Subject: Ball-shooting robot for this season

Hello,

Our student robotics club needs one competition robot for this season's game. It must gather foam balls from the floor, shoot them into a raised goal, and finish the match hanging from a bar. Matches last two and a half minutes, indoors on carpet, with hard knocks from other robots.

The balls are 178 mm across and weigh 140 g. We want to pick them up at either end of the robot, carry five, and score from 3 to 8 m away. The goal's centre is 2.5 m above the floor. Aiming should cover at least 180 degrees without turning the whole robot. It should drive at 4 m/s and cross barriers 25 mm high.

At the end it must take hold of a level round bar, 42 mm across, whose top is 1.6 m above the floor. It must lift all its wheels clear and stay up when the power is cut.

The rules fix these points:
- frame perimeter at most 3,048 mm
- height at the start at most 1,143 mm
- mass at most 56.7 kg without battery and bumpers
- padded bumpers covering at least 152 mm each way from every corner, with their tops no higher than 190 mm
- one 12 V, 18 Ah lead battery, 181 x 167 x 76 mm, behind a 120 A main breaker that we can reach quickly

We change the battery between matches, so that must need no tools. Students will do the repairs in a crowded pit with hand tools.

Our budget for materials and bought parts is about 5,000 dollars. How and where the pieces are made is up to you.

Regards,
The club's build lead

The designer's answer:

**What the game asks of the machine**

1. **Load cases.** I allow 67 kg ready to play: 55 kg of robot and 12 kg of battery and bumpers. Hanging, the hook carries 67 x 9.81 = 660 N. At the full 56.7 kg allowed it would be 674 N, still within the mast drive's 900 N. A square frame of 762 mm would use the whole perimeter, and its screw heads and cover skirts could take a tape 1 or 2 mm past it, so the frame is 762 mm wide but 758 mm long. Five balls in a straight row need 5 x 178 = 890 mm, so storage decides the layout.

**Five balls in a 762 mm frame**

2. **An upright ball wheel.** A flat carousel would fit, but at least 480 mm across it would take the floor that battery and electronics need. An upright wheel with five pockets takes a strip one ball wide. It picks up at the bottom from either end and delivers at the top, under the shooter.
   - The pockets lie on a 185 mm radius, so neighbouring balls are 2 x 185 x sin 36 = 217 mm apart.
   - Two 6 mm acetal star plates stand 78 mm apart. There the ball's section has a radius of √(89² - 39²) = 80 mm; the bites have 78 mm, and wrap past the ball's middle to hold it.
   - A 50:1 gearmotor and a 2:1 chain give 10 N m, or 54 N at a ball.

3. **Whiskers at both ends.** A powered roller reaching over the bumper would need a folding arm at each end. Instead, a hub at each corner swings six polyurethane cords, which bend when hit. They reach 391 mm from hubs 674 mm apart, so their circles overlap by 108 mm. At 2 N m a tip pushes with 5 N; a ball weighs 1.4 N. A springy lip, a slide and clear funnel walls lead the ball to the wheel, and a free roller presses it home.

**From pocket to goal**

4. **Ejectors.** Two D-shaped wheels flank the top pocket. Parked, their flats stand 91 mm from the ball's centre and clear it by 2 mm. Turning, their round rims close to 73 mm, pinch the ball and lift it to the flywheel.

5. **Flywheel.** From 8 m at 35 degrees, a ball released about 0.75 m up needs 11 m/s without air drag; I allow 14 m/s. From 3 m at 59 degrees it needs 7.2 m/s. Rolling between wheel and fixed hood, it leaves at half the rim's speed. For 14 m/s a 146 mm wheel therefore needs about 3,700 rpm, and its direct motor reaches 6,000. The shaft is steel: treated as a 273 mm beam under 1.5 kg, it whirls at about 6,900 rpm, where aluminium would at 4,000. At 6,000 only 13% is left, so the controller caps the wheel at 5,000.

6. **Hood.** It swings 50 degrees, which moves the direction at its lip from 9 to 59 degrees above level. Its gearmotor rides on it and climbs a fixed rack. Even if the whole hood, about 2.5 kg, sat at the motor's 237 mm, it would ask for 5.8 N m of the 15 available. One rack dowel sits in a round hole and the other in a slot, so that their spacing can't bind.

7. **Turret.** The flywheel motor's end stands 295 mm from the turret's axis, and the climbing column only 242 mm, so a full circle is impossible. The turret turns 210 degrees, round the side away from the column. An aluminium ring runs in four grooved rollers. A belt and gearmotor, 367:1, give 30 N m. About 10 kg at 0.2 m, brought to 3.5 rad/s in 0.2 s, needs 7 N m.

**Driving over a 25 mm barrier**

8. **Rockers.** Six wheels in rigid rows would lift the middle pair as the front pair climbs. The front and middle wheels of each side therefore share a rocker. At ±7 degrees they move 2 x 139 x sin 7 = 34 mm against each other. Small dampers calm it. The rear wheels are omni wheels, to ease turning.

9. **Drive.** Two motors a side work through 84:14 gears and 30:24 belts. The drive pulley sits on the rocker's pivot, so the belts keep their length as it swings. At 1,050 rpm there, the 102 mm wheels turn at 840 rpm, which is 4.5 m/s. Straight starts are held to 9 N m a side: 2 x 9 x 1.25 / 0.051 = 441 N, or 6.6 m/s². At a start the front stays down if the centre of mass is below 0.41 m. A hard stop loads the rockers, whose pivots stand only 140 mm ahead of the middle, so the rear wheels may lift; that is to be tested. Braking and starts in reverse, which load the rockers alike, are held to 4.5 N m a side, or 221 N: the rear then stays down with the centre of mass up to 660 x 0.14 / 221 = 0.42 m, but a full stop takes about 3 m. The height of the centre of mass isn't worked out yet, and must be before these limits are set.

**Hanging from one side**

10. **Mast.** A winch needs a second device to raise its hook. One 25 mm square bar with a rack does both, sliding 690 mm in a 76 mm column. A 40:1 self-locking worm holds it without power, though shaking can make it creep. The pinion needs 660 x 0.0135 = 8.9 N m; the drive is rated for 900 N at the rack.
    - With the rung 116 mm from the bar, the moment is 77 N m. That loads the guide rollers, 100 mm apart, with 770 N and the bar with 44 MPa; a sideways lean adds to that.
    - The column stands beside the ball wheel, so the frame hangs by its right side. Riveted A-frames of 50 x 25 x 3 tube, two sills and two cross beams keep it from racking.

**Making one robot for 5,000 dollars**

At one robot, no mould or die pays. The budget also rules out machining the frame from solid.

- **Plates:** 6 mm 6061, cut by laser. Threads, bearing seats and dowel holes are tapped, bored and reamed in jigs afterwards.
- **Bent sheet:** 5052, which bends without cracking, for the belly pan and drive covers.
- **Frame tubes, blocks and beams:** sawn and drilled, with square cuts or one mitre. The column's windows are milled.
- **Round spacers, pins and axles:** turned from bar.
- **Drive and wheel pulleys, whisker hubs, ball slides and roller brackets:** PA12 printed in powder. Bearing seats are bored afterwards.
- **Gears and racks:** the drive gears, hood pinion and mast pinion are hobbed, and the mast rack is milled; the mast's are hardened. The hood rack is laser-cut.
- **Clear guards and funnels:** polycarbonate, cut by router, as a laser chars it; the whisker guards are then bent hot.
- **Bumpers:** plywood, foam and sewn cloth.
- **Bought:** six brushless motors with built-in controllers, nine small gearmotors of one family, wheels, belts, bearings, dampers and electronics.

**Power and leads**

- Six motors and two ejector controllers take the eight 40 A outputs; seven controllers take 30 A outputs.
- The battery leads run clamped along floor and rail, below the whiskers. The breaker's red button stands 6 mm proud of its guard on the left side.
- The turret's leads hang in a slack loop outside the ring, long enough for the whole sweep.

**Assembly and pit work**

1. Fit sills, controllers and clamps to the pan.
2. Add the right drive pod with its A-frame, then the climber and floor electronics.
3. Fit the ball wheel, the left pod and the funnels.
4. Lower in the deck with ejectors and turret drive, then build up the turret.
5. Add bumpers and intakes; the battery goes in last.

For a change, the battery is unplugged, unbuckled and lifted out over the rear bumper.

**Check against the brief**

The mast brake and a safe way to the breaker, both still to be worked out, hold up the robot's release. The flywheel, whisker, braking and start limits, forward and reverse, are set in the controllers before it first runs.

- Pickup at both ends, five balls: five pockets provided; feeding to be tested.
- Scoring from 3 to 8 m: speed and angles suffice; accuracy to be tested.
- Aiming: met, 210 degrees.
- Speed: to be tested; 4.5 m/s unloaded leaves about a tenth for losses.
- Barrier: to be tested. The pan clears 25 mm by only 1 mm, so tyre wear matters, and so does its sag under the battery. That sag must be worked out, and the pan stiffened or raised if it takes up the gap.
- Bar at 1.6 m: met; the hook's tip rises to 1,778 mm.
- Lifting clear: about 475 mm of lift, but the robot hangs leaning because the hook is off centre. The lean and its loads on mast and frame must be worked out first; then to be tested.
- Staying up unpowered: missed as yet. The worm is self-locking, but shaking can make it creep, so its input shaft needs a spring-applied brake, which the model doesn't have. To be worked out are a brake for at least 674 x 0.0135 / 40 = 0.23 N m that bears the motor's free speed of 6,380 rpm, its place between worm and motor, its feed, and its weight, for which the estimate leaves 0.4 kg at worst. The hold must then be tested under load.
- Perimeter: met, 2 x (762 + 758) = 3,040 mm at the frame. Screw heads, the cover skirts and the arms' ends stand up to 4 mm outside and can add 1 or 2 mm to a tape, which makes 3,042 mm at most.
- Starting height: to be tested. The design stands 1,142 mm high, which leaves only 1 mm for all tolerances; if it measures over 1,143 mm, the bar and the column's top must be cut shorter.
- Mass: estimated 55 to 56.3 kg without the mast brake, so little is spare; to be weighed with it.
- Bumpers: met, with tops at 187.5 mm. Across the ends the boards run 160 mm from each corner and their foam rods 158 mm; rods that stopped at 148 mm would miss the cover by 4 mm.
- Battery: met; no tools.
- Breaker: open. Its button is exposed, but running whiskers cross the way to it even when slowed. A shield, shorter cords or another place for it must be worked out before release.
- Hard knocks: not shown. Each bumper hangs on two M6 screws, whose load in a collision must be calculated.
- Pit repairs: met only in part. Screws need just hand tools, but the drive motors' pinions, the bushes and the wheel bearings are press fits, so ready-assembled spares must be planned.
- Match length: 120 A for 2.5 minutes takes 5 Ah, but at that current the battery gives well under 18 Ah; running time and motor heat are to be tested.
- Budget: not costed. Materials and bought parts must be priced before any are ordered. Flat plates, stock tube, printing and one gearmotor family serve it.

Two weak spots remain. Running whiskers brush the ball wheel and gussets, and will wear. At full stretch they also reach 347 mm past the frame's sides, so they must be tucked in at the start and shortened if the rules limit reach. At 520 rpm their tips would cross the way to the stop button at 21 m/s; they have no encoders, so their controllers are limited to a quarter of the voltage, which caps them at 130 rpm, or 5.3 m/s. Feeding must be tested at that speed and with the weaker push.

design.py (build123d, millimetres) builds the pieces and their assembly, and ends with product, the parts list, where each made piece names the folder of its shop programs. Its other words: bodies: what moves as one, the first standing still; joins: how the copies of a body hold; joints: a tree, each at 0 in the pose drawn; flexible: thin and springy; stops: copies that meet at the end of a range; loops: pins that close a linkage; couples: gears, screws, belts and cables; rolls: how it runs on the floor; cables: drawn only; order: each copy with the way it comes from, and how far; show: about six seconds of the product at work; along: threaded on before the wire is fixed; yearly: how many are made in a year; spec: the ratings, loads, sizes and flows of such a product; drives: what moves each axis; tools: tool points with their payload. Part 1 of 4:

FILE: design.py
"""A ball-shooting competition robot. Front is -x, left is -y."""

from contextlib import contextmanager
from math import acos, atan2, cos, degrees, hypot, pi, radians, sin, tan

from build123d import *


# ---- Stock and standard sizes
PLATE, SHEET, CLEAR_SHEET = 6, 3, 2
TUBE_H, TUBE_W, TUBE_WALL = 50, 25, 3
HEX, HEX_HOLE = 12.7, 12.8  # 1/2 inch hex shaft
CLEAR = {3: 3.4, 4: 4.5, 5: 5.5, 6: 6.6}
PITCH = {3: 0.5, 4: 0.7, 5: 0.8, 6: 1.0, 8: 1.0}  # M8 is the fine thread of the home sensors
CLINCH_D = 7.1  # hole for a clinched M4 standoff
RIVET, RIVET_NUT = 4.1, {4: (6.1, 10), 5: (7.1, 11), 6: (9.1, 13)}  # holes; a rivet nut gives a tube's thin wall its thread
PILOT, WOOD_PILOT = 3.2, 2.8  # for 4.2 tapping screws and 4 mm wood screws
JOURNAL, SEAT, BEARING_W, BEARING_LIP, BEARING_FLANGE = 12, 24, 6, 1.5, 26.5  # 6901 and F6901 ball bearings
SHAFT, PRINTED_PLAY = JOURNAL - 0.03, 0.3
LEAD_IN, BACKLASH, SPACER_BORE, PIN_BORE, WINDOW_R = 0.5, 0.1, 12.2, 4.2, 3.5
BALL = 178
MOTOR_BOLTS = [(-18, -18), (18, -18), (18, 18), (-18, 18)]
GEARBOX_BOLTS = MOTOR_BOLTS[1::2]
GEARBOX, GEARBOX_PILOT, FAST_SHAFT, BAG_D, BAG_LENGTH = 44.5, 19, 55, 40, 70
FALCON_D, FALCON_LENGTH, FALCON_SHAFT, SPLINE = 60, 81, 30, (0.5, 14)  # its 8 mm shaft is splined: module and teeth
PILOT_SEAT, DOWEL, DOWEL_SEATS = 19.05, (4, 12), (3.98, 4.02)  # reamed: round a motor's pilot, and tight and free round a dowel
HOME_SENSOR, HOME_GAP = (8, 40), 1
BELT_W, BELT_T, BELT_PITCH = 15, 2, 5  # HTD 5M
EAR = 3  # mounting ears of the electronics

# ---- Drive pods; widths are measured from the centre plane
HALF_LENGTH = 379  # 4 mm shorter than wide, so that a tape round the screw heads stays within the game's 3,048
RAIL_IN, ROCKER_IN, HUB_IN, HUB_OUT, ROCKER_OUT, RAIL_OUT = 272, 282, 290, 363, 365, 375
HALF_WIDTH = RAIL_OUT + PLATE
WHEEL_D, WHEEL_W, WHEEL_TEETH, DRIVE_TEETH = 102, 22, 30, 24
AXLE_Z = WHEEL_D / 2
PIVOT = (-140, 130)
ROCKER_ARM, ROCKER_SWING = 139, 7  # to suit a 455 belt
AXLES = [(PIVOT[0] - ROCKER_ARM, AXLE_Z), (PIVOT[0] + ROCKER_ARM, AXLE_Z), (280, AXLE_Z)]
SPIGOT, SPIGOT_LENGTH, SPIGOT_EDGE = 9, 5.5, 0.3  # each axle's ends stand in reamed holes
PULLEY_RIM, LANE_W, SPACER_D, SPACER_GUIDE = 1.5, BELT_W + 0.5, 15, 15.6
PULLEY_W = PULLEY_RIM + LANE_W
HUB_W = PULLEY_W + WHEEL_W
REAR_HUB = RAIL_IN + PLATE + HUB_W - 2 * BEARING_W  # the rear belt runs inboard of the middle hub, past its spacer
WHEEL_HUBS = [(HUB_OUT, -1), (HUB_OUT - HUB_W, 1), (REAR_HUB, 1)]  # each pulley's rim, and the way to its wheel
BELT_LANES = [y + way * (PULLEY_RIM + LANE_W / 2) for y, way in WHEEL_HUBS]
DRIVE_MODULE, DRIVE_GEAR, DRIVE_PINION, DRIVE_SHIFT, GEAR_W = 1.25, 84, 14, 0.3, 12
MOTOR_ANGLES = [122, 58]
GEAR_BOLT_R, WHEEL_BOLT_R, DRIVE_FLANGE, DIVIDER_D = 27, 17, (66, 4), 44
RAIL_BOTTOM, COVER_Z = 30, 238.5
END_BLOCK = (20, 40)
END_BLOCK_TOP = 155
END_BOLTS = [(e * (HALF_LENGTH - END_BLOCK[0] / 2), END_BLOCK_TOP - drop) for e in (-1, 1) for drop in (10, 30)]
BUSH_D, BUSH_FLANGE = 16, 3.8
SHOCK_LENGTH, SHOCK_EYE, SHOCK_PIN, SHOCK_POST = 115, 8, 6, 10
SHOCK_FEET = [((-300, 85), 108), ((-250, 95), 108), ((-60, 165), 90), ((-26, 165), 90)]  # lower pin, and the way to the upper
PIN_SHORT, PIN_LONG, PIN_JOURNAL = 12, 22, 8.4
PAN_Z, PAN_HALF, PAN_FLANGE, PAN_TOP, PAN_BEND = 26, 287, 240, 60, 4
FLOOR, PAN_EDGE = PAN_Z + SHEET, RAIL_IN - 12
PAN_BOLTS, KEY_HOLE = [(x, 48) for x in (-209, -35, 35, 209)], 10
SILL_IN, SILL_CREST, SILL_H, SILL_SLOPE, SILL_BOLTS = 254, 268, 12, 30, range(-250, 251, 100)
SILL_X, SILL_TOP = (SILL_IN + SILL_CREST) / 2, FLOOR + SILL_H
PAN_WINDOWS = [[(x0, y0), (x1, y0), (x1, y1), (x0, y1)] for x0, x1, y0, y1 in ((80, 180, 115, 226), (-135, 15, 45, 120), (-150, -15, -218, -150), (15, 150, -218, -150))]
FLOOR_LIP, FLOOR_LIP_DOWN, FLOOR_LIP_BOLTS = (62, 1), 2, [(5, y) for y in range(-200, 201, 100)]
SLIDE_TOE, SLIDE_W, SLIDE_BOLTS, TUNNEL = 140, 100, [(200, -57), (200, 57)], (241, 20, 8)
COVER_T, COVER_FLAT, COVER_END, COVER_SLOPE, COVER_W, COVER_SKIRT, COVER_NOTCH = 1.5, 265, 345, 25, 148, 50, (80, 62)
COVER_BOLTS = [(x, 197) for x in (-300, -100, 100, 300)]

# ---- Bumpers
PLY, BUMPER_H, NOODLE, CLOTH = 18, 127, 63.5, 1
BUMPER_IN, BUMPER_Z, BUMPER_GAP = HALF_WIDTH, 123, 221
END_BOARD = BUMPER_IN - BUMPER_GAP
BUMPER_ANGLE, BUMPER_BOLT_Y = (30, 30, 3, 60), 320
BUMPER_SCREWS = [(y, 19) for y in (-20, 20)]
CORNER_SCREWS = (-40, 0, 40)

# ---- A-frames and intakes; along an arm, sizes run from the whisker hub's axis
SLOPE, ARM_FOOT, ARM_NOSE = 25, (-347, 287), 25
ARM_Y = RAIL_IN - TUBE_W / 2
ARM_LENGTH = (-ARM_FOOT[0] - TUBE_H / 2) / cos(radians(SLOPE))
POST_BOTTOM, DECK_Z, BEAM_HALF = 65, 517, 90
POST_TOP = DECK_Z - TUBE_H
ROW = 13  # screw rows lie this far each side of a tube's centre line
POST_RAIL_BOLTS = [(e * ROW, z) for e in (-1, 1) for z in (90, 205)]
POST_RIVETS = [(e * ROW, z) for e in (-1, 1) for z in (255, 445)]
BEAM_RIVETS = [(e * 70, DECK_Z - TUBE_H / 2 + k * ROW) for e in (-1, 1) for k in (-1, 1)]
ARM_RIVETS, ARM_HOLES = [(u, e * ROW) for u in range(227, 328, 20) for e in (-1, 1)], range(172, 233, 15)
CROSS_BEAM, CROSS_BOLTS = (12, 45), [(50, -16), (50, 16)]  # its screws lie near the arm's corners, where the walls bear them
WHISKER_Y, HEAD, HEAD_BOLTS = 337, 50, [(-18, -16), (32, 16)]
HUB_D, HUB_TOP, HUB_H, SOCKET_Z, SOCKET_R, CORD_SCREW_R = 50, -27, 20, -38, 11, 19
WHISKER_D, WHISKER_LENGTH, WHISKER_STRAIGHT = 8, 380, 30
INTAKE_COVER, INTAKE_COVER_HALF, INTAKE_COVER_BOLTS, INTAKE_COVER_HOLES = (-23, 89), 297, (9, 42), (-8, 22, 52)
ROLLER, ROLLER_D, ROLLER_WALL, ROLLER_ENDS = (113, 43), 32, 2, (-243, 243)
ROLLER_FOOT, PLUG_DEPTH, PLUG_COLLAR = 18, 22, 2
ROLLER_BOLTS = (ROLLER[0] - ROLLER_FOOT, ROLLER[0] + ROLLER_FOOT)
PULLEY_HUB = 24
GUARD, GUARD_IN, GUARD_DROP, GUARD_FLANGE, GUARD_BEND, GUARD_CORNER = (-25, 232), 280, 29, 31, 4, 8
GUARD_Y, GUARD_W, GUARD_UNDER = (GUARD_IN + HALF_WIDTH) / 2, HALF_WIDTH - GUARD_IN, -TUBE_H / 2 - GUARD_DROP - CLEAR_SHEET
GUARD_FEET, GUARD_BOLTS, GUARD_ROW = [(30, -30), (30, 30)], (-34, 0, 34), -40
GUARD_ANGLE, GUARD_ANGLE_BOLTS = (40, 60, 3, 24), (20, 33)
TRAY, TRAY_IN, TRAY_BOLTS = (137, 302), 112, (157, 277)
CONTROLLER, CONTROLLER_BOLTS, ARM_CONTROLLER = (50, 30, 24), [(-30, 0), (30, 0)], 172

# ---- Ball wheel, deck and ejectors
TURRET_Y = -90
STAR_Z, POCKET_R, POCKETS, POCKET_AT = 303, 185, 5, 149
STAR_R, BITE_R, STAR_GAP, TIE_R, TIE_SPREAD, HUB_BOLT_R = 228, 78, 78, 216, 9, 22
STAR_TEETH, SMALL_TEETH, CHAIN_PITCH, STAR_MOTOR_X, MOTOR_SLOT = 36, 18, 6.35, 103, 6  # to suit 60 links of no. 25 chain
ENCODER_BOLTS = [(0, -21), (0, 21)]
DECK_R, DECK_WINDOW, DECK_BOLT_X = 228, (356, 200, 90), 52
DECK_TOP = DECK_Z + PLATE
CABLE_RING, CABLE_R, CABLE_BOLT_R, CABLE_GUIDES = (38, 33, 10), 248, 216, range(154, 236, 27)
EJECTOR_X, EJECTOR_Y, EJECTOR_Z, EJECTOR_D, EJECTOR_W, EJECTOR_FLAT = -34, 113, 484, 80, 25, 22
EJECTOR_ANGLE, EJECTOR_BOLTS, COLLAR_W = (40, 60, 3, 45), (13, 31), 8
EJECTOR_OUT, EJECTOR_SLIDE = FAST_SHAFT - COLLAR_W - EJECTOR_W / 2, EJECTOR_W + COLLAR_W + 1

# ---- Turret and shooter; on the shooter, sizes run back and up from the flywheel's axis
TURRET_YAW, TURRET_RANGE = 13, (-16, 194)
RACE_Z, RACE_IN, RACE_OUT, TRACK_R, TRACK_H, TRACK_ANGLES = 529, 170, 209, 12, 14, (55, 125, 235, 305)
TURRET_TEETH, TURRET_PINION, TURRET_PITCH, RING_H, RING_IN = 132, 18, 10, 18, 180  # T10 belt
TURRET_MOTOR, TURRET_BELT = (251, 40), (16, 2.5)  # distance and bearing from the turret's axis, to suit a 1400 belt
IDLER, IDLER_D, IDLER_H, IDLER_SLOT = (240, 13), 40, 32, (10, 54)  # from the motor's bearing on; the slot's travel and heading
RING_BOLT_R, RING_BOLTS, RING_GAP, STOP_SCREW = 193, [22.5 + 45 * k for k in range(8)], 6, 40
TABLE_Z = RACE_Z + PLATE + RING_H + RING_GAP
TABLE_TOP, TABLE_R, TABLE_BORE, TABLE_NOTCH = TABLE_Z + PLATE, 208, 118, (-165, 60)
FLYWHEEL_X, FLYWHEEL_Z, FLYWHEEL_D, FLYWHEEL_W = -126, 633, 146, 110
CHEEK_IN, HOOD_IN, BOSS_R, TRUNNION = 135, 113, 33, 32
CHEEK_FOOT = TABLE_TOP - FLYWHEEL_Z
SHOOTER_ANGLE, ANGLE_X, ANGLE_BOLTS, ANGLE_HOLE = (25, 25, 3, 170), 120, (-70, 0, 70), 15
STANDOFF, MOTOR_SLEEVE, SHAFT_NOSE, NOSE_FLAT, COUPLING = 45, (38, 21, 1.4), (10, 13), 4, (20, 30, 3)
COUPLING_SCREW = 5  # from the coupling's end
HOOD_R, HOOD_ARC, HOOD_RANGE, HOOD_BOSSES, LIP, LIP_AT, LIP_STEP = 208, (51, 78), 50, (63, 75), 16, 81, (7, 2)
HOOD_MODULE, RACK_TEETH, HOOD_TEETH, HOOD_PINION_AT, RACK_W = 1.5, 292, 24, 48, 8
RACK_ARC, RACK_IN, RACK_BOLT_R, RACK_BOLTS, RACK_DOWELS = (-16, 53), 201, 209, (-9.5, 13.5), (-14, 18.5)
RACK_SLOT = (6, 4.05)  # length and width, round the lower dowel
HOOD_STOP, STOP_PIN, STOP_PIN_TAP, HOOD_HOME, HOOD_HUB = (43, 14), 10, (6, 13), (100, 25), 7
HOOD_PINION_R = HOOD_MODULE * (RACK_TEETH + HOOD_TEETH) / 2
RAMP_R, RAMP_END, RAMP_W, RAMP_FOOT, RAMP_BOLTS = 201, 30, 180, 8, [(140, y) for y in (-50, 0, 50)]
CAMERA, CAMERA_AT, CAMERA_TILT, CAMERA_BOLTS, BRACKET_BOLTS = (96, 56, 28), (52, 163), 8, [(-36, 0), (36, 0)], [(16, -12), (16, 12)]
BRACKET_T, CAMERA_PLUG, SHOOTER_CONTROLLER = 8, 22, (85, -2)
SHOT_BALL = (138, 60)

# ---- Climber
COLUMN, COLUMN_WALL, COLUMN_Y, COLUMN_TOP = 76, 3, 190, 1104  # cut short, so that the hook stows under the game's starting height of 1,143
COLUMN_BOLTS = [(e * ROW, z) for e in (-1, 1) for z in (335, 420)]
COLUMN_SPACER = RAIL_IN - TUBE_W - COLUMN_Y - COLUMN / 2
STAR_PLATE_BOLTS = [(e * 26, STAR_Z + k * 38) for e in (-1, 1) for k in (-1, 1)]
BAR, BAR_WALL, BAR_Y, BAR_BOTTOM, BAR_TOP, MAST_RANGE = 25, 3, 184, 575, 1421, (-320, 370)
GUIDE_Z, GUIDE_H, GUIDE_PLAY, GUIDE_ROLLER, GUIDE_BOLT = (984, 1084), 30, 0.25, (16, 16), (25, 8)
ROLLER_PIN = (5, 55)
MAST_MODULE, PINION_TEETH, MAST_RACK, MAST_RACK_Z, MAST_RACK_END = 1.5, 18, (12, 8), (610, 1410), 30
MAST_PINION_Y = BAR_Y + BAR / 2 + MAST_RACK[1] - MAST_MODULE + MAST_MODULE * PINION_TEETH / 2
MAST_PINION_Z, WORM_BOX, WORM_TOP = 1040, (57, 51, 111), 27
WORM_BOLTS = [(y, z) for y in (-17, 2) for z in (-78, -24)]
MAST_RACK_BOLTS = [MAST_RACK_Z[0] + 7, MAST_RACK_Z[0] + 19, MAST_RACK_Z[1] - 19, MAST_RACK_Z[1] - 7]
HOOK_T, HOOK_HALF, HOOK_H, HOOK_BOLTS = 8, 194, 41, (-7, -19, -31, -43)
MAST_STOP_Z = GUIDE_Z[0] - GUIDE_H / 2 - MAST_RANGE[1] - 5
MAST_REST = (12, COLUMN - 2 * COLUMN_WALL - 0.2)
MAST_REST_Z = BAR_BOTTOM + MAST_RANGE[0] - MAST_REST[0] / 2

# ---- Electrics
BATTERY, BATTERY_AT = (167, 181, 76), (129.5, 170.5)  # 18 Ah lead battery, on its side
BATTERY_SEAT, BATTERY_WALL, BATTERY_RIM, STRAP = 12, 3.5, 45, (25, 1.5, 7)  # the strap's width, thickness and height
BATTERY_BOLTS = [(e * 62, k * 69) for e in (-1, 1) for k in (-1, 1)]
CONNECTOR, CONNECTOR_AT, CONNECTOR_BOLTS, PLUG_LENGTH = (36, 48, 16), (251, 114), [(0, -14), (0, 8)], 33  # SB50
CLAMP, CLAMP_BOLT = (17, 7, 10), (16.5, 0)  # the opening and length of a saddle over the leads
PAN_CLAMPS = [(15, -250, 90), (165, -250, 90), (TUNNEL[0], -175, 180), (120, 50, -90), (-TUNNEL[0], -175, 0)]  # x, y and the way to the ear
RAIL_CLAMP, GUSSET_CLAMP = (-50, 140), (-60, 322)
PANEL, PANEL_AT, PANEL_BOLTS = (176, 110, 30), (-60, 82), [(e * 93, k * 40) for e in (-1, 1) for k in (-1, 1)]
PAN_CONTROLLERS = [(-186 + 32 * k, 208) for k in range(5)]
SENSORS, SENSOR_BOLTS = [(-135, 14), (135, 14)], [(-14, 0), (14, 0)]
BOARD, BOARD_AT, BOARD_LIFT, BOARD_BOLTS = (64, 44, 1.6), (-192, 118), 100, [(e * 27, k * 17) for e in (-1, 1) for k in (-1, 1)]
FUNNEL, SHORT_FUNNEL, FUNNEL_ANGLE, FUNNEL_FEET, FUNNEL_BOLTS, FUNNEL_ROW = (280, 128, 170), (130, 100), (20, 20, 3, 105), (-37.5, 37.5), (-22, 22), 12
FUNNELS = {1: ((-184, 2), 132), -1: ((-175, -184), 200)}  # where the front wall of each side starts, and its heading
PROCESSOR, PROCESSOR_AT, PROCESSOR_BOLTS = (143, 128, 30), (220, 183), [(-76.5, 0), (76.5, 0)]
RADIO, RADIO_AT, RADIO_BOLTS = (105, 70, 30), (214, 155), [(-57.5, 0), (57.5, 0)]
REGULATOR_AT = (214, 222)
BREAKER_AT, BREAKER_BOLTS, BREAKER_POSTS, BREAKER_LIFT = (-20, 385), [(-30, 0), (30, 0)], [(e * 33, k * 19) for e in (-1, 1) for k in (-1, 1)], 42
BUTTON_AT, BUTTON, BUTTON_HOLE = (0, 13), (13, 38, 51), 16  # the stop button's size, foot and top: it stands 6 proud of the guard
LAMP_AT, LAMP_BOLTS = (0, 487), [(-29, 0), (29, 0)]


# ---- Geometry helpers
X, Y, Z = Vector(1, 0, 0), Vector(0, 1, 0), Vector(0, 0, 1)
UP = (Align.CENTER, Align.CENTER, Align.MIN)
DOWN = (Align.CENTER, Align.CENTER, Align.MAX)


def polar(r, angle, centre=(0, 0)):
    return centre[0] + r * cos(radians(angle)), centre[1] + r * sin(radians(angle))


def shifted(points, by, sign=1):
    return [(x + sign * by[0], y + sign * by[1]) for x, y in points]


def turned(points, angle, by=(0, 0)):
    return [(*polar(hypot(x, y), degrees(atan2(y, x)) + angle, by), *rest) for x, y, *rest in points]


def mirrored(half):
    """A whole outline from its +x half."""
    return half + [(-x, y) for x, y in half[::-1] if x]


def on_arm(points, end=-1):
    """Points given along and across an arm, as x and z."""
    return [(-end * x, z) for x, z in turned(points, SLOPE, ARM_FOOT)]


def rounded(points, radius=0):
    """A polygon's face; a third number gives that corner its own radius."""
    area = sum(a[0] * b[1] - b[0] * a[1] for a, b in zip(points, points[1:] + points[:1]))
    face = Face(Wire.make_polygon([p[:2] for p in (points if area > 0 else points[::-1])]))
    for p in points:
        if r := p[2] if len(p) > 2 else radius:
            face = face.fillet_2d(r, [face.vertices().sort_by_distance((*p[:2], 0))[0]])
    return face


def holes(points, d):
    """Round holes in the open sketch."""
    with Locations(*points):
        Circle(d / 2, mode=Mode.SUBTRACT)


def windows(outlines, radius):
    for outline in outlines:
        add(rounded(outline, radius), mode=Mode.SUBTRACT)


def drill(points, d, depth, normal=Z):
    """Holes in the open part, from points on a face that looks along normal."""
    with Locations(*[Plane(origin=p, z_dir=normal) for p in points]):
        Cylinder(d / 2, depth, align=DOWN, mode=Mode.SUBTRACT)


def tap(points, d, depth, normal=Z):
    """Blind tapped holes: the thread, and the core hole below it."""
    drill(points, d, depth, normal)
    drill(points, d - PITCH[d], depth + 2 * PITCH[d], normal)


def countersink(points, d, normal=Z):
    with Locations(*[Plane(origin=p, z_dir=normal) for p in points]):
        Cone(0, d / 2, d / 2, align=DOWN, mode=Mode.SUBTRACT)


def seat(point, normal=Z):
    """A bearing's seat with its lead-in; the shoulder touches the outer ring only."""
    drill([point], SEAT, BEARING_W, normal)
    drill([point], 20, BEARING_W + 1, normal)
    countersink([point], SEAT + 2 * LEAD_IN, normal)


def block(x0, x1, y0, y1, z0, z1, mode=Mode.ADD):
    with Locations((x0, y0, z0)):
        Box(x1 - x0, y1 - y0, z1 - z0, align=Align.MIN, mode=mode)


def barrel(d, z0, z1, at=(0, 0), mode=Mode.ADD):
    with Locations((*at, z0)):
        Cylinder(d / 2, z1 - z0, align=UP, mode=mode)


def hex_bar(across, z0, z1, mode=Mode.ADD, corner=30):
    """A hexagon with a corner at that angle; at 30, a flat looks toward +x."""
    face = Pos(Z=z0) * rounded([polar(across / 2 / cos(pi / 6), corner + 60 * k) for k in range(6)])
    extrude(face, z1 - z0, dir=Z, mode=mode)


def lathe(profile, mode=Mode.ADD):
    """Revolves points (diameter, z) about z."""
    revolve(Face(Wire.make_polygon([(d / 2, 0, z) for d, z in profile])), Axis.Z, mode=mode)


def stepped(steps, bore=0):
    """The half section of a turned piece with (diameter, length) steps and a lead-in at each end."""
    points, z = [], 0
    for d, length in steps:
        points += [(d, z), (d, z + length)]
        z += length
    first, last = steps[0][0], steps[-1][0]
    return [(bore, 0), (first - 2 * LEAD_IN, 0), (first, LEAD_IN), *points[1:-1], (last, z - LEAD_IN), (last - 2 * LEAD_IN, z), (bore, z)]


def involute(module, teeth, shift=0, backlash=BACKLASH, count=None):
    """The outline of 20 degree involute teeth, the first on +x."""
    pitch, pressure = module * teeth / 2, radians(20)
    base, root, tip = pitch * cos(pressure), pitch - module * (1.25 - shift), pitch + module * (1 + shift)
    half = (pi * module / 2 + 2 * shift * module * tan(pressure) - backlash) / (2 * pitch) + tan(pressure) - pressure
    steps = 1 if teeth > 150 else 2 if teeth > 40 else 4
    radii = [root + (tip - root) * k / steps for k in range(steps + 1)]
    flank = [(r, degrees(half - tan(acos(min(base / r, 1))) + acos(min(base / r, 1)))) for r in radii]
    tooth = [(r, -a) for r, a in flank] + flank[::-1]
    return [polar(r, 360 * k / teeth + a) for k in count or range(teeth) for r, a in tooth]


def meshed(teeth, mate_teeth, bearing):
    """How far a gear is turned that stands at this bearing from its mate, whose first tooth is on +x."""
    return bearing + 180 + 180 / teeth + bearing * mate_teeth / teeth


def pulley_r(teeth, pitch=BELT_PITCH):
    return teeth * pitch / (2 * pi) - (0.57 if pitch == BELT_PITCH else 0.93)


def pulley_face(teeth, pitch=BELT_PITCH):
    """A toothed pulley's section: round HTD grooves, or the trapezoids of T10."""
    r = pulley_r(teeth, pitch)
    with BuildSketch() as face:
        Circle(r)
        with PolarLocations(r, teeth):
            if pitch == BELT_PITCH:
                SlotOverall(4.4, 3.1, mode=Mode.SUBTRACT)
            else:
                Polygon((-3, -1.7), (1, -3.5), (1, 3.5), (-3, 1.7), align=None, mode=Mode.SUBTRACT)
    return face.sketch


def strip(points, thickness, radius):
    """The section of a bent sheet: a centre line with round corners, thickened."""
    with BuildSketch() as section:
        with BuildLine():
            FilletPolyline(*points, radius=radius + thickness / 2)
        trace(line_width=thickness)
    return section.sketch


DRIVE_MOTORS = [polar(DRIVE_MODULE * (DRIVE_GEAR + DRIVE_PINION) / 2, a, PIVOT) for a in MOTOR_ANGLES]
SHOCK_HEADS = [polar(SHOCK_LENGTH, way, foot) for foot, way in SHOCK_FEET]
GEAR_BOLTS = [polar(GEAR_BOLT_R, 45 + 90 * k) for k in range(4)]
WHEEL_BOLTS = [polar(WHEEL_BOLT_R, 120 * k) for k in range(3)]
CORD_SCREWS = [polar(CORD_SCREW_R, 60 * k) for k in range(6)]
HUB_BOLTS = [polar(HUB_BOLT_R, 45 + 90 * k) for k in range(4)]
TIES = [polar(TIE_R, 360 / POCKETS * (k + 0.5) + e * TIE_SPREAD) for k in range(POCKETS) for e in (-1, 1)]
TRACKS = [polar(RACE_IN - TRACK_R, a) for a in TRACK_ANGLES]
TURRET_HOME = RING_BOLTS[1] + TURRET_YAW + TURRET_RANGE[0]  # where the long ring screw stands at the start of the range
TURRET_STOPS = [polar(RING_BOLT_R, TURRET_HOME + past) for past in (-5, TURRET_RANGE[1] - TURRET_RANGE[0] + 5)]
IDLER_AT = polar(IDLER[0], TURRET_MOTOR[1] + IDLER[1])
RING_HOLES = [polar(RING_BOLT_R, a) for a in RING_BOLTS]
DECK_BOLTS = [(e * DECK_BOLT_X, s * ARM_Y - TURRET_Y) for e in (-1, 1) for s in (-1, 1)]
DECK_EJECTOR_BOLTS = [(EJECTOR_X + EJECTOR_ANGLE[2] - back, s * EJECTOR_Y) for s in (-1, 1) for back in EJECTOR_BOLTS]
HOOD_PINION = polar(HOOD_PINION_R, HOOD_PINION_AT)
HOOD_SCREWS = [polar(HOOD_R + 7, a) for a in HOOD_BOSSES]
LIP_CENTRE = polar(HOOD_R + LIP / 2, LIP_AT)
RACK_SCREWS, RACK_PINS = ([polar(RACK_BOLT_R, a) for a in angles] for angles in (RACK_BOLTS, RACK_DOWELS))
RACK_SLOT_WAY = sum(RACK_DOWELS) / 2 + 90  # along the line between the dowels
TRUNNION_SCREWS = turned(MOTOR_BOLTS, 45)
CHEEK_BOLTS = [(ANGLE_X + x, CHEEK_FOOT + ANGLE_HOLE) for x in ANGLE_BOLTS]
TABLE_BOLTS = [(FLYWHEEL_X + ANGLE_X + x, s * (CHEEK_IN + PLATE + ANGLE_HOLE)) for x in ANGLE_BOLTS for s in (-1, 1)]
ROLLER_OUT = BAR / 2 + GUIDE_ROLLER[0] / 2 + 0.1
GUIDE_ROLLER_Y, MAST_HOME_Z = BAR_Y - ROLLER_OUT - COLUMN_Y, MAST_STOP_Z + MAST_RANGE[0]
COVER_ACROSS = (COVER_Z + COVER_T / 2 - ARM_FOOT[1]) * cos(radians(SLOPE)) + (COVER_FLAT + ARM_FOOT[0]) * sin(radians(SLOPE)) + COVER_T / 2  # the drive cover's sloping face, across an arm
GUARD_LIFT = round(GUARD_UNDER - COVER_ACROSS, 1)
GUARD_ANGLE_HOLES = [(GUARD[1] + u, GUARD_ROW) for u in GUARD_ANGLE_BOLTS]


def funnel_middle(s):
    """How far along its wall a funnel's angle lies, with its outer foot on the sill."""
    (x, _), turn = FUNNELS[s]
    return (-SILL_X - x - s * (FUNNEL_ROW + CLEAR_SHEET) * sin(radians(turn))) / cos(radians(turn)) - FUNNEL_FEET[1]


def funnel_feet(s):
    """At the front: the foot on the pan, and the one on the sill."""
    start, turn = FUNNELS[s]
    return turned([(funnel_middle(s) + u, -s * (FUNNEL_ROW + CLEAR_SHEET)) for u in FUNNEL_FEET], turn, start)


# ---- Drive pods
def make_belly_pan():
    """The floor that the balls roll on; its flanges tie the two pods together. Its studs and screws are flush, to clear a 25 mm barrier."""
    edge, top = RAIL_IN - SHEET / 2, PAN_TOP - PAN_Z
    section = strip([(-edge, top), (-edge, SHEET / 2), (edge, SHEET / 2), (edge, top)], SHEET, PAN_BEND)
    controllers = [p for at in PAN_CONTROLLERS for p in turned(CONTROLLER_BOLTS, 90, at)]
    clamps = [p for *at, turn in PAN_CLAMPS for p in turned([CLAMP_BOLT], turn, at)]
    slides = [(e * x, TURRET_Y + y) for x, y in SLIDE_BOLTS for e in (-1, 1)]
    sills = [(e * SILL_X, y, 0) for y in SILL_BOLTS for e in (-1, 1)]
    with BuildPart() as pan:
        with BuildSketch():
            RectangleRounded(2 * PAN_HALF, 2 * PAN_EDGE, 10)
            windows(PAN_WINDOWS, 10)
            holes(shifted(PANEL_BOLTS, PANEL_AT) + shifted(BATTERY_BOLTS, BATTERY_AT) + controllers + clamps + slides, 4)
            holes(shifted(BOARD_BOLTS, BOARD_AT) + [p for at in SENSORS for p in shifted(SENSOR_BOLTS, at)], 3)
            holes([(e * x, y) for s in FUNNELS for x, y in funnel_feet(s)[:1] for e in (-1, 1)], CLINCH_D)
        extrude(amount=SHEET)
        drill(sills, CLEAR[4], SHEET, -Z)
        countersink(sills, 9, -Z)
        flanges = extrude(Plane.YZ * section, PAN_FLANGE, both=True, mode=Mode.PRIVATE)
        add(flanges - Box(2 * PAN_HALF, 2 * PAN_EDGE, 4 * SHEET, mode=Mode.PRIVATE))
        for s in (-1, 1):
            drill([(x, s * RAIL_IN, z - PAN_Z) for x, z in PAN_BOLTS], CLEAR[5], SHEET, s * Y)
            drill([(AXLES[1][0], s * RAIL_IN, AXLE_Z - PAN_Z)], KEY_HOLE, SHEET, s * Y)
    return pan.part


SILL = [(SILL_IN, 0), (PAN_HALF, 0), (PAN_HALF, SILL_H - (PAN_HALF - SILL_CREST) * tan(radians(SILL_SLOPE))), (SILL_CREST, SILL_H), (SILL_IN, SILL_H)]
BEVEL = Location((SILL_CREST, 0, SILL_H), (0, SILL_SLOPE, 0)) * Pos(X=FLOOR_LIP_DOWN)


def make_sill():
    """A strut from rail to rail on each end of the pan; its bevel carries the lip. x is measured from the robot's middle; it is drilled alike for both ends."""
    with BuildPart() as sill:
        extrude(Plane.XZ * rounded(SILL), RAIL_IN - 0.1, both=True)
        drill([(SILL_X, y, SILL_H) for y in [*SILL_BOLTS, *[e * funnel_feet(s)[1][1] for s in FUNNELS for e in (-1, 1)]]], 4, SILL_H)
        tap([(BEVEL * Pos(p)).position for p in FLOOR_LIP_BOLTS], 4, 6, BEVEL.z_axis.direction)
    return sill.part


def make_floor_lip():
    """The whiskers throw a ball up it; it folds aside on a barrier."""
    length, t = FLOOR_LIP
    with BuildPart() as lip:
        with BuildSketch():
            add(rounded([(0, -BUMPER_GAP), (length, -BUMPER_GAP, 10), (length, BUMPER_GAP, 10), (0, BUMPER_GAP)]))
            holes(FLOOR_LIP_BOLTS, CLEAR[4])
        extrude(amount=t)
    return lip.part


def make_ball_slide():
    """From the sill a ball rolls down it, against the wheel and into the next pocket; leads cross the floor in its tunnel."""
    x, width, height = TUNNEL
    with BuildPart() as slide:
        extrude(Plane.XZ * rounded([(SLIDE_TOE, 0), (SILL_IN - 0.3, 0), (SILL_IN - 0.3, SILL_H), (SLIDE_TOE, 1)]), SLIDE_W / 2, both=True)
        block(x - width / 2, x + width / 2, -SLIDE_W, SLIDE_W, 0, height, Mode.SUBTRACT)
        (x, y), _ = SLIDE_BOLTS
        block(x - 7, x + 7, y - 6, 6 - y, 0, EAR)
        drill([(x, y, EAR) for x, y in SLIDE_BOLTS], CLEAR[4], EAR)
    return slide.part


def make_inner_rail():
    with BuildPart() as rail:
        with BuildSketch():
            add(rounded(mirrored([(315, RAIL_BOTTOM), (HALF_LENGTH, 100), (HALF_LENGTH, END_BLOCK_TOP), (COVER_END, 199), (COVER_FLAT - 5, COVER_Z)]), 5))
            windows([[(40, 75), (215, 75), (40, 205)], [(85, 215), (240, 100), (240, 215)], [(262, 85), (300, 85), (340, 125), (340, 175), (262, 205)],
                     [(-215, 75), (-40, 75), (-40, 125), (-100, 110), (-215, 110)]], 10)
            holes([PIVOT, AXLES[2]], SPIGOT)
            holes(AXLES[:2], KEY_HOLE)  # a key reaches the inner screws of the rocker's axles
            holes(END_BOLTS + [p for at in DRIVE_MOTORS for p in shifted(GEARBOX_BOLTS, at)], CLEAR[5])
            holes(DRIVE_MOTORS, PILOT_SEAT)
            holes(POST_RAIL_BOLTS + PAN_BOLTS, 5)
            holes(SHOCK_HEADS[:2] + shifted(CONNECTOR_BOLTS, CONNECTOR_AT) + shifted([CLAMP_BOLT], RAIL_CLAMP), 4)
            for k, (foot, _) in enumerate(SHOCK_FEET[:2]):  # the first slot's ends stop the rocker
                x, z = shifted([foot], PIVOT, -1)[0]
                swing = ROCKER_SWING + 2 * k
                arc = Edge.make_circle(hypot(x, z), Plane((*PIVOT, 0)), degrees(atan2(z, x)) - swing, degrees(atan2(z, x)) + swing)
                SlotArc(arc, SHOCK_POST + 0.6, mode=Mode.SUBTRACT)
        extrude(amount=PLATE)
    return rail.part


def make_outer_rail():
    """Backs the bumper."""
    with BuildPart() as rail:
        with BuildSketch():
            add(rounded(mirrored([(315, RAIL_BOTTOM + 5), (HALF_LENGTH, 100), (HALF_LENGTH, END_BLOCK_TOP - 1), (COVER_END, END_BLOCK_TOP - 1), (315, 205)]), 5))
            windows([[(-335, 115), (-295, 60), (-190, 60), (-190, 180), (-305, 180)], [(-165, 58), (-20, 58), (-90, 130)], [(-103, 180), (10, 65), (123, 180)],
                     [(45, 58), (235, 58), (140, 155)], [(157, 180), (270, 75), (300, 75), (340, 120), (305, 180)]], 10)
            holes([PIVOT, AXLES[2]], SPIGOT)
            holes(END_BOLTS, CLEAR[5])
            holes(COVER_BOLTS, 4)
        extrude(amount=PLATE)
    return rail.part


def make_end_block():
    """Closes a pod's end and takes the bumper's screw."""
    length = RAIL_OUT - RAIL_IN - PLATE
    with BuildPart() as end:
        block(-END_BLOCK[0] / 2, END_BLOCK[0] / 2, -END_BLOCK[1], 0, 0, length)
        for z, normal in ((0, -Z), (length, Z)):
            tap([(0, h - END_BLOCK_TOP, z) for _, h in END_BOLTS[:2]], 5, 12, normal)
        tap([(0, 0, BUMPER_BOLT_Y - RAIL_IN - PLATE)], 6, 15, Y)
    return end.part


def make_rocker_plate():
    """Drawn about the pivot."""
    drop = AXLE_Z - PIVOT[1]
    with BuildPart() as rocker:
        with BuildSketch():
            add(rounded([(-178, -30, 14), (-160, drop - 16, 14), (-115, drop - 16), (-30, -34, 20), (30, -34, 20), (115, drop - 16),
                         (162, drop - 16, 14), (128, 48), (70, 48), (15, 20, 20), (-15, 20, 20)], 10))
            windows([[(50, -12), (125, -55), (112, 16), (70, 16)], [(-95, -20), (-95, -52), (-30, -12), (-30, 0)]], 5)
            holes([(0, 0)], BUSH_D)
            holes(shifted(AXLES[:2], PIVOT, -1), SPIGOT)
            holes(shifted([foot for foot, _ in SHOCK_FEET], PIVOT, -1), 4)
        extrude(amount=PLATE)
    return rocker.part


def tie(d, length, thread):
    """A round bar, tapped at both ends."""
    with BuildPart() as bar:
        lathe(stepped([(d, length)]))
        tap([(0, 0, 0)], thread, 2.5 * thread, -Z)
        tap([(0, 0, length)], thread, 2.5 * thread)
    return bar.part


def sleeve(d, bore, length):
    with BuildPart() as tube:
        lathe(stepped([(d, length)], bore))
    return tube.part


def axle(span):
    """Its shoulders part two plates, and its spigots locate it in them."""
    length, spigot = span + 2 * SPIGOT_LENGTH, SPIGOT - 0.03
    end = [(0, 0), (spigot - 2 * LEAD_IN, 0), (spigot, LEAD_IN), (spigot, SPIGOT_LENGTH), (SHAFT - 2 * SPIGOT_EDGE, SPIGOT_LENGTH), (SHAFT, SPIGOT_LENGTH + SPIGOT_EDGE)]
    with BuildPart() as bar:
        lathe(end + [(d, length - z) for d, z in end[::-1]])
        tap([(0, 0, 0)], 6, 15, -Z)
        tap([(0, 0, length)], 6, 15)
    return bar.part


def make_rocker_axle():
    return axle(ROCKER_OUT - ROCKER_IN - PLATE)


def make_rail_axle():
    return axle(RAIL_OUT - RAIL_IN - PLATE)


def spacer(gap):
    return sleeve(SPACER_D, SPACER_BORE, gap - 0.1)


def make_hub_spacer():
    """Stands between the inner rings of a hub's two bearings."""
    return spacer(HUB_W - 2 * BEARING_W)


def make_drive_spacer():
    return spacer(HUB_OUT - HUB_IN - 2 * BEARING_W)


def make_rocker_spacer():
    return spacer(HUB_OUT - HUB_W - ROCKER_IN - PLATE)


def make_thin_spacer():
    return spacer(ROCKER_OUT - HUB_OUT)


def make_wide_spacer():
    return spacer(RAIL_OUT - REAR_HUB - HUB_W)


def pin_steps(length):
    return [(SHOCK_POST, length), (SHOCK_PIN - 0.1, PIN_JOURNAL)]


def shock_pin(length):
    with BuildPart() as pin:
        lathe(stepped(pin_steps(length), PIN_BORE))
    return pin.part


def make_short_pin():
    return shock_pin(PIN_SHORT)


def make_long_pin():
    return shock_pin(PIN_LONG)


def make_drive_gear():
    with BuildPart() as gear:
        with BuildSketch():
            Polygon(*involute(DRIVE_MODULE, DRIVE_GEAR, -DRIVE_SHIFT), align=None)
            holes([(0, 0)], SEAT)
            holes(GEAR_BOLTS, 4)
            holes([polar(37, 45 * k + 22.5) for k in range(8)], 14)
        extrude(amount=GEAR_W)
    return gear.part


def make_drive_pulley():
    """Carries three belts between dividers; its spigot centres the gear and backs the gear's bearing, and its bore keeps the spacer in line."""
    length, flange = HUB_OUT - HUB_IN - GEAR_W, DRIVE_FLANGE[1]
    bolts = [(x, y, flange) for x, y in GEAR_BOLTS]
    with BuildPart() as pulley:
        barrel(DIVIDER_D, 0, length)
        for lane in BELT_LANES:
            middle = lane - HUB_IN - GEAR_W
            barrel(DIVIDER_D, middle - LANE_W / 2, middle + LANE_W / 2, mode=Mode.SUBTRACT)
        extrude(pulley_face(DRIVE_TEETH), length)
        barrel(DRIVE_FLANGE[0], 0, flange)
        barrel(SEAT - PRINTED_PLAY, BEARING_W - GEAR_W, 0)
        barrel(SPACER_GUIDE, -GEAR_W, length, mode=Mode.SUBTRACT)
        drill([(0, 0, BEARING_W - GEAR_W)], 20, 1, -Z)
        seat((0, 0, length))
        drill(bolts, CLEAR[4], flange)
        countersink(bolts, 9)
    return pulley.part


def make_wheel_pulley():
    """One belt wide; its spigot centres the wheel, and its bore keeps the spacer in line."""
    with BuildPart() as pulley:
        barrel(52, 0, PULLEY_RIM)
        extrude(pulley_face(WHEEL_TEETH), PULLEY_W)
        barrel(SEAT - PRINTED_PLAY, PULLEY_W, PULLEY_W + 4)
        barrel(SPACER_GUIDE, 0, PULLEY_W + 4, mode=Mode.SUBTRACT)
        seat((0, 0, 0), -Z)
        drill([(x, y, PULLEY_W) for x, y in WHEEL_BOLTS], PILOT, 14)
    return pulley.part


def make_drive_cover():
    """Top with sloping ends and an outer skirt; y runs inward from the skirt's face, z up from the top's underside."""
    t, fall = COVER_T, (COVER_END - COVER_FLAT) * tan(radians(COVER_SLOPE))
    top = strip([(-COVER_END, t / 2 - fall), (-COVER_FLAT, t / 2), (COVER_FLAT, t / 2), (COVER_END, t / 2 - fall)], t, t)
    fold = strip([(4 * t, t / 2), (t / 2, t / 2), (t / 2, -2 * t)], t, t)
    skirt = rounded(mirrored([(COVER_END, -COVER_SKIRT), (COVER_END, -t - fall), (COVER_FLAT - 5, -2 * t)]))
    with BuildPart() as cover:
        extrude(Plane.XZ.offset(-4 * t) * top, COVER_W - 4 * t, dir=Y)
        extrude(Plane.YZ * fold, COVER_FLAT - 5, both=True)
        extrude(Plane.XZ * skirt, t, dir=Y)
        block(-COVER_NOTCH[0], COVER_NOTCH[0], COVER_NOTCH[1], COVER_W, -t, 2 * t, Mode.SUBTRACT)
        drill([(x, 0, z - COVER_Z) for x, z in COVER_BOLTS], CLEAR[4], t, -Y)
        for end in (-1, 1):
            feet = [(x, HALF_WIDTH + t - GUARD_Y - y, z - COVER_Z) for u, y in GUARD_FEET for x, z in on_arm([(u, COVER_ACROSS + 1)], end)]
            drill(feet, RIVET_NUT[5][0], t + 2, (end * sin(radians(SLOPE)), 0, cos(radians(SLOPE))))
    return cover.part


# ---- Bumpers; z points outward from the board's inner face, y is upright
def make_side_board():
    """Lies flat on the outer rail, with pockets for the rail's screw heads; it is drilled to serve either side."""
    half = HALF_LENGTH + PLY
    points = [(e * (half - PLY / 2), y, PLY) for e in (-1, 1) for y in CORNER_SCREWS]
    with BuildPart() as board:
        Box(2 * half, BUMPER_H, PLY, align=UP)
        drill(points, CLEAR[4], PLY)
        countersink(points, 8.2)
        drill([(x, z - BUMPER_Z, 0) for x, z in [*END_BOLTS, PIVOT, (-PIVOT[0], PIVOT[1])]], 16, 4, -Z)
    return board.part


def make_end_board():
    """x runs from the side board toward the gap; it is drilled to serve either way up."""
    with BuildPart() as board:
        block(0, END_BOARD, -BUMPER_H / 2, BUMPER_H / 2, 0, PLY)
        drill([(0, y, PLY / 2) for y in CORNER_SCREWS], WOOD_PILOT, 25, -X)
        drill([(BUMPER_IN - BUMPER_BOLT_Y + x, e * (END_BLOCK_TOP + up - BUMPER_Z), 0) for x, up in BUMPER_SCREWS for e in (-1, 1)], WOOD_PILOT, 14, -Z)
    return board.part


def noodle(length):
    with BuildPart() as foam:
        barrel(NOODLE, 0, length)
    return foam.part


def make_side_foam():
    return noodle(2 * (HALF_LENGTH + PLY))


def make_end_foam():
    return noodle(END_BOARD + PLY - 2)


CORNER_FOAM = [(0, 0), (52, 0), (52, 22), (22, 52), (0, 52)]


def make_corner_foam():
    with BuildPart() as foam:
        extrude(rounded(CORNER_FOAM), 50, both=True)
    return foam.part


def side_pad(grow=0):
    """The padded shape that the side cloth is drawn over."""
    half, depth = HALF_LENGTH + PLY + NOODLE + grow, PLY + NOODLE + grow
    with BuildPart() as pad:
        extrude(Plane.XZ * rounded([(-half, 0), (half, 0), (half, depth, NOODLE + grow), (-half, depth, NOODLE + grow)]), BUMPER_H / 2 + grow, both=True)
        fillet([e for e in pad.edges() if abs(e.center().Y) > BUMPER_H / 2 - 1 and e.center().Z > 1], NOODLE / 2 + grow)
    return pad.part


def end_pad(grow=0):
    half, depth = BUMPER_H / 2 + grow, PLY + NOODLE + grow
    with BuildPart() as pad:
        extrude(Plane.YZ * rounded([(-half, 0), (half, 0), (half, depth, NOODLE / 2 + grow), (-half, depth, NOODLE / 2 + grow)]), END_BOARD + 10 + grow, dir=X)
        fillet([e for e in pad.edges() if e.center().X > END_BOARD and e.center().Z > 1], 10 + grow)
    return pad.part


def make_side_cloth():
    with BuildPart() as cloth:
        add(side_pad(CLOTH))
        add(side_pad(), mode=Mode.SUBTRACT)
    return cloth.part


def make_end_cloth():
    with BuildPart() as cloth:
        add(end_pad(CLOTH))
        add(end_pad(), mode=Mode.SUBTRACT)
    return cloth.part


def angle_bar(size):
    """In the open part: an angle along x with its corner on the axis, one leg along +y and one along +z."""
    w, h, wall, length = size
    extrude(Plane.YZ * rounded([(0, 0), (w, 0), (w, wall), (wall, wall), (wall, h), (0, h)]), length / 2, both=True)


def make_bumper_bracket():
    wall = BUMPER_ANGLE[2]
    points = [(x, wall, z) for x, z in BUMPER_SCREWS]
    with BuildPart() as bracket:
        angle_bar(BUMPER_ANGLE)
        drill([(0, END_BLOCK[0] / 2, wall)], CLEAR[6], wall)
        drill(points, CLEAR[4], wall, Y)
        countersink(points, 8.2, Y)
    return bracket.part


# ---- A-frames
def frame_tube(x0, x1):
    """In the open part: 50 x 25 tube along x, standing on edge."""
    block(x0, x1, -TUBE_W / 2, TUBE_W / 2, -TUBE_H / 2, TUBE_H / 2)
    block(x0, x1, TUBE_WALL - TUBE_W / 2, TUBE_W / 2 - TUBE_WALL, TUBE_WALL - TUBE_H / 2, TUBE_H / 2 - TUBE_WALL, Mode.SUBTRACT)


def across_tube(points, d):
    drill([(x, TUBE_W / 2, z) for x, z in points], d, TUBE_W, Y)


def make_arm():
    """Drilled alike for all four corners."""
    with BuildPart() as arm:
        frame_tube(-ARM_NOSE, ARM_LENGTH + TUBE_H)
        split(bisect_by=Plane((ARM_LENGTH, 0, 0), z_dir=(-cos(radians(SLOPE)), 0, sin(radians(SLOPE)))))
        across_tube(HEAD_BOLTS + CROSS_BOLTS, CLEAR[5])
        across_tube(ARM_RIVETS, RIVET)
        across_tube(shifted(CONTROLLER_BOLTS, (ARM_CONTROLLER, 0)), RIVET_NUT[4][0])
        drill([(u, 0, TUBE_H / 2) for u in INTAKE_COVER_BOLTS], RIVET_NUT[5][0], TUBE_WALL)
        drill([(u, 0, TUBE_H / 2) for u in ROLLER_BOLTS + TRAY_BOLTS], RIVET_NUT[4][0], TUBE_WALL)
        drill([(u, 0, TUBE_H / 2) for u in ARM_HOLES], RIVET, TUBE_WALL)
    return arm.part


def make_post():
    """x is the height above the floor."""
    with BuildPart() as post:
        frame_tube(POST_BOTTOM, POST_TOP)
        for points, d in ((POST_RAIL_BOLTS, CLEAR[5]), (POST_RIVETS, RIVET), (COLUMN_BOLTS, CLEAR[6]), ([(0, STAR_Z)], 28)):
            across_tube([(z, x) for x, z in points], d)
        drill([(z, -TUBE_W / 2, x) for x, z in POST_RAIL_BOLTS], 10.5, TUBE_WALL, -Y)  # the heads pass, and bear on the far wall
    return post.part


def make_deck_beam():
    with BuildPart() as beam:
        frame_tube(-BEAM_HALF, BEAM_HALF)
        across_tube(shifted(BEAM_RIVETS, (0, DECK_Z - TUBE_H / 2), -1), RIVET)
        drill([(e * DECK_BOLT_X, 0, TUBE_H / 2) for e in (-1, 1)], RIVET_NUT[5][0], TUBE_WALL)
    return beam.part


def make_cross_beam():
    """Stands on edge between two arms, under the intake cover, so that the frame doesn't rack when it hangs by one side."""
    half = RAIL_IN - TUBE_W
    with BuildPart() as beam:
        Box(*CROSS_BEAM, 2 * half)
        drill([(CROSS_BEAM[0] / 2, 0, z) for z in range(-198, 199, 33)], 25, CROSS_BEAM[0], X)
        for s in (-1, 1):
            tap([(0, w, s * half) for _, w in CROSS_BOLTS], 5, 18, s * Z)
    return beam.part


def make_gusset():
    """Joins post, arms and deck beam; drilled alike for both sides."""
    low, high, neck = on_arm([(214, -TUBE_H / 2), (214, TUBE_H / 2), (295, TUBE_H / 2)], 1)
    with BuildPart() as gusset:
        with BuildSketch():
            add(rounded(mirrored([(30, COVER_Z + 4), (72, 268), (72, 345), low, high, neck, (BEAM_HALF, DECK_Z - 1)]), 5))
            holes(POST_RIVETS + BEAM_RIVETS + on_arm(ARM_RIVETS) + on_arm(ARM_RIVETS, 1), RIVET)
            holes(COLUMN_BOLTS, CLEAR[6])
            holes([(0, STAR_Z)], SEAT)
            holes(SHOCK_HEADS[2:] + shifted(BREAKER_BOLTS + BREAKER_POSTS, BREAKER_AT) + shifted(LAMP_BOLTS, LAMP_AT), 4)
            holes(on_arm(GUARD_ANGLE_HOLES) + on_arm(GUARD_ANGLE_HOLES, 1) + turned([CLAMP_BOLT], 90, GUSSET_CLAMP), 4)
            holes(shifted(ENCODER_BOLTS, (0, STAR_Z)), 3)
        extrude(amount=PLATE)
    return gusset.part


def make_breaker_guard():
    """Insulating; the stop button stands out through its upper hole."""
    with BuildPart() as guard:
        with BuildSketch():
            RectangleRounded(80, 52, 4)
            holes(BREAKER_POSTS, CLEAR[4])
            holes([BUTTON_AT], BUTTON_HOLE)
            holes([(-17, -7)], 20)
            with Locations((19, -7)):
                RectangleRounded(30, 17, 6, mode=Mode.SUBTRACT)
        extrude(amount=SHEET)
    return guard.part


def make_guard_post():
    return sleeve(8, CLEAR[4], BREAKER_LIFT)

# ---- Intakes
def make_head_spacer():
    """Sets the whisker gearbox out from the arm."""
    width = WHISKER_Y - HEAD / 2 - RAIL_IN
    with BuildPart() as spacer:
        with BuildSketch():
            add(rounded([(-ARM_NOSE, -HEAD / 2), (42, -HEAD / 2), (42, HEAD / 2), (-ARM_NOSE, HEAD / 2)], 3))
            windows([[(-20, -7), (-9, -7), (-9, -20), (37, -20), (37, 7), (23, 7), (23, 20), (-20, 20)]], 3)
            holes(HEAD_BOLTS, CLEAR[5])
        extrude(amount=width / 2, both=True)
    return spacer.part


def make_whisker_hub():
    """Each of six polyurethane cords is pinned in its socket by a screw."""
    with BuildPart() as hub:
        barrel(HUB_D, HUB_TOP - HUB_H, HUB_TOP)
        chamfer(hub.edges().filter_by(GeomType.CIRCLE), 2)
        hex_bar(HEX + PRINTED_PLAY, HUB_TOP - HUB_H + 4, HUB_TOP, Mode.SUBTRACT)
        barrel(CLEAR[5], HUB_TOP - HUB_H, HUB_TOP, mode=Mode.SUBTRACT)
        for k in range(6):
            drill([(*polar(HUB_D / 2, 60 * k), SOCKET_Z)], WHISKER_D, HUB_D / 2 - SOCKET_R, (*polar(1, 60 * k), 0))
        drill([(x, y, HUB_TOP - HUB_H) for x, y in CORD_SCREWS], 2.2, HUB_H - 2, -Z)
    return hub.part


def make_whisker_guard():
    """Keeps the whiskers off the drive cover, and its flange turns them away from the breaker and its leads; drawn from its underside's centre line."""
    (low, high), t = GUARD, CLEAR_SHEET
    section = strip([(low, t / 2), (high - t / 2, t / 2), (high - t / 2, GUARD_FLANGE)], t, GUARD_BEND)
    with BuildPart() as guard:
        extrude(Plane.XZ * section, GUARD_W / 2, both=True)
        fillet(guard.edges().filter_by(Axis.Z).group_by(Axis.X)[0] + guard.edges().filter_by(Axis.X).group_by(Axis.Z)[-1], GUARD_CORNER)
        drill([(u, y, t) for u, y in GUARD_FEET], CLEAR[5], t)
        drill([(high, y, GUARD_ROW - GUARD_UNDER) for y in GUARD_BOLTS], CLEAR[4], t, X)
    return guard.part


GUARD_SCREWS = [GUARD_Y + y - RAIL_IN - PLATE for y in GUARD_BOLTS[:2]]


def make_guard_angle():
    """On the gusset, behind the guard's flange."""
    wall = GUARD_ANGLE[2]
    with BuildPart() as angle:
        angle_bar(GUARD_ANGLE)
        drill([(0, u, wall) for u in GUARD_ANGLE_BOLTS], CLEAR[4], wall)
        drill([(0, wall, out) for out in GUARD_SCREWS], CLEAR[4], wall, Y)
    return angle.part


def make_guard_spacer():
    """Stands on the drive cover, under the guard and out of the whiskers' way."""
    return sleeve(12, CLEAR[5], GUARD_LIFT)


def make_intake_cover():
    """Its lower edge is hollowed for the ball."""
    (low, high), half = INTAKE_COVER, INTAKE_COVER_HALF
    with BuildPart() as cover:
        with BuildSketch():
            with BuildLine():
                Polyline((low, -RAIL_IN + TUBE_W), (low, -half), (high, -half), (high, half), (low, half), (low, RAIL_IN - TUBE_W))
                SagittaArc((low, -RAIL_IN + TUBE_W), (low, RAIL_IN - TUBE_W), -14)
            make_face()
            holes([(u, s * ARM_Y) for u in INTAKE_COVER_BOLTS for s in (-1, 1)], CLEAR[5])
            holes([(u, s * (half - 16)) for u in INTAKE_COVER_HOLES for s in (-1, 1)], RIVET)
        extrude(amount=SHEET)
    return cover.part


def make_roller_bracket():
    """Drawn about the roller's axis; its bearing is in the face at z = 0."""
    foot = TUBE_H / 2 - ROLLER[1]
    with BuildPart() as bracket:
        extrude(rounded([(-23, foot), (23, foot), (23, foot + 5), (19, 16, 4), (-19, 16, 4), (-23, foot + 5)]), TUBE_W)
        seat((0, 0, 0), -Z)
        barrel(20, 0, TUBE_W - EAR, mode=Mode.SUBTRACT)
        with Locations(*[(e * (ROLLER_FOOT + 5), foot + 5, TUBE_W / 2) for e in (-1, 1)]):  # open pockets for the screws' heads
            Box(19, 40, 9, align=(Align.CENTER, Align.MIN, Align.CENTER), mode=Mode.SUBTRACT)
        drill([(e * ROLLER_FOOT, foot, TUBE_W / 2) for e in (-1, 1)], CLEAR[4], 6, -Y)
    return bracket.part


def make_roller_tube():
    """Runs free: it rolls with each passing ball and presses it home in its pocket."""
    with BuildPart() as tube:
        barrel(ROLLER_D, *ROLLER_ENDS)
        barrel(ROLLER_D - 2 * ROLLER_WALL, *ROLLER_ENDS, mode=Mode.SUBTRACT)
    return tube.part


IDLE_PLUG = [(ROLLER_D - 2 * ROLLER_WALL - 0.1, PLUG_DEPTH), (ROLLER_D, PLUG_COLLAR), (15, PLUG_COLLAR), (SHAFT, BEARING_W + 2)]


def make_idle_plug():
    with BuildPart() as plug:
        lathe(stepped(IDLE_PLUG))
    return plug.part


def make_tray():
    """Carries the processor on the front arm, the radio and its regulator on the rear one."""
    with BuildPart() as tray:
        with BuildSketch():
            add(rounded([(TRAY[0], TRAY_IN), (TRAY[1], TRAY_IN), (TRAY[1], RAIL_IN - 2), (TRAY[0], RAIL_IN - 2)], 6))
            holes([(u, ARM_Y) for u in TRAY_BOLTS], CLEAR[4])
            holes(shifted(PROCESSOR_BOLTS, PROCESSOR_AT) + shifted(RADIO_BOLTS, RADIO_AT) + shifted(CONTROLLER_BOLTS, REGULATOR_AT), 4)
        extrude(amount=SHEET)
    return tray.part


def funnel_wall(s, outline):
    """Steers balls from the bumper's gap to the ball wheel."""
    with BuildPart() as wall:
        with BuildSketch():
            add(rounded(outline, 3))
            holes([(funnel_middle(s) + u, FUNNEL_ROW) for u in FUNNEL_BOLTS], CLEAR[4])
        extrude(amount=CLEAR_SHEET)
    return wall.part


def make_funnel_wall():
    length, height, foot = FUNNEL
    return funnel_wall(1, [(0, 0), (foot, 0, 10), (length, height / 2, 10), (length, height, 25), (0, height, 25)])


def make_short_funnel_wall():
    length, height = SHORT_FUNNEL
    return funnel_wall(-1, [(0, 0), (length, 0), (length, height, 25), (0, height, 25)])


def make_funnel_angle():
    wall = FUNNEL_ANGLE[2]
    with BuildPart() as angle:
        angle_bar(FUNNEL_ANGLE)
        drill([(u, FUNNEL_ROW, wall) for u in FUNNEL_FEET], CLEAR[4], wall)
        drill([(u, wall, FUNNEL_ROW) for u in FUNNEL_BOLTS], CLEAR[4], wall, Y)
    return angle.part


# ---- Ball wheel and deck
def make_star_plate():
    """Each bite is smaller than the ball and wraps past its middle."""
    with BuildPart() as star:
        with BuildSketch() as outline:
            Circle(STAR_R)
            holes([polar(POCKET_R, 360 / POCKETS * k) for k in range(POCKETS)], 2 * BITE_R)
            fillet([v for v in outline.vertices() if hypot(v.X, v.Y) > STAR_R - 1], 5)
            holes([polar(r, 360 / POCKETS * (k + 0.5)) for r in (80, 180) for k in range(POCKETS)], 36)
            holes(TIES, CLEAR[5])
            holes(HUB_BOLTS, CLEAR[4])
            holes([(0, 0)], 15)
        extrude(amount=PLATE)
    return star.part


def make_star_tie():
    return tie(12, STAR_GAP, 5)


def hex_shaft(first, length, last):
    """Hex bar with a bearing journal at each end; the hexagon begins at z = 0."""
    with BuildPart() as shaft:
        lathe([(d, z - first) for d, z in stepped([(SHAFT, first + length + last)])])
        hex_bar(HEX, 0, length, corner=0)
    return shaft.part


STAR_SHAFT = (BEARING_W + 2, RAIL_IN + COLUMN_Y - COLUMN / 2 - PLATE - 2 * BEARING_LIP - 0.2, BEARING_W)
FLYWHEEL_SHAFT = (BEARING_W + 2, 2 * (CHEEK_IN - BEARING_LIP) - 0.2, BEARING_LIP + PLATE)


def make_star_shaft():
    return hex_shaft(*STAR_SHAFT)
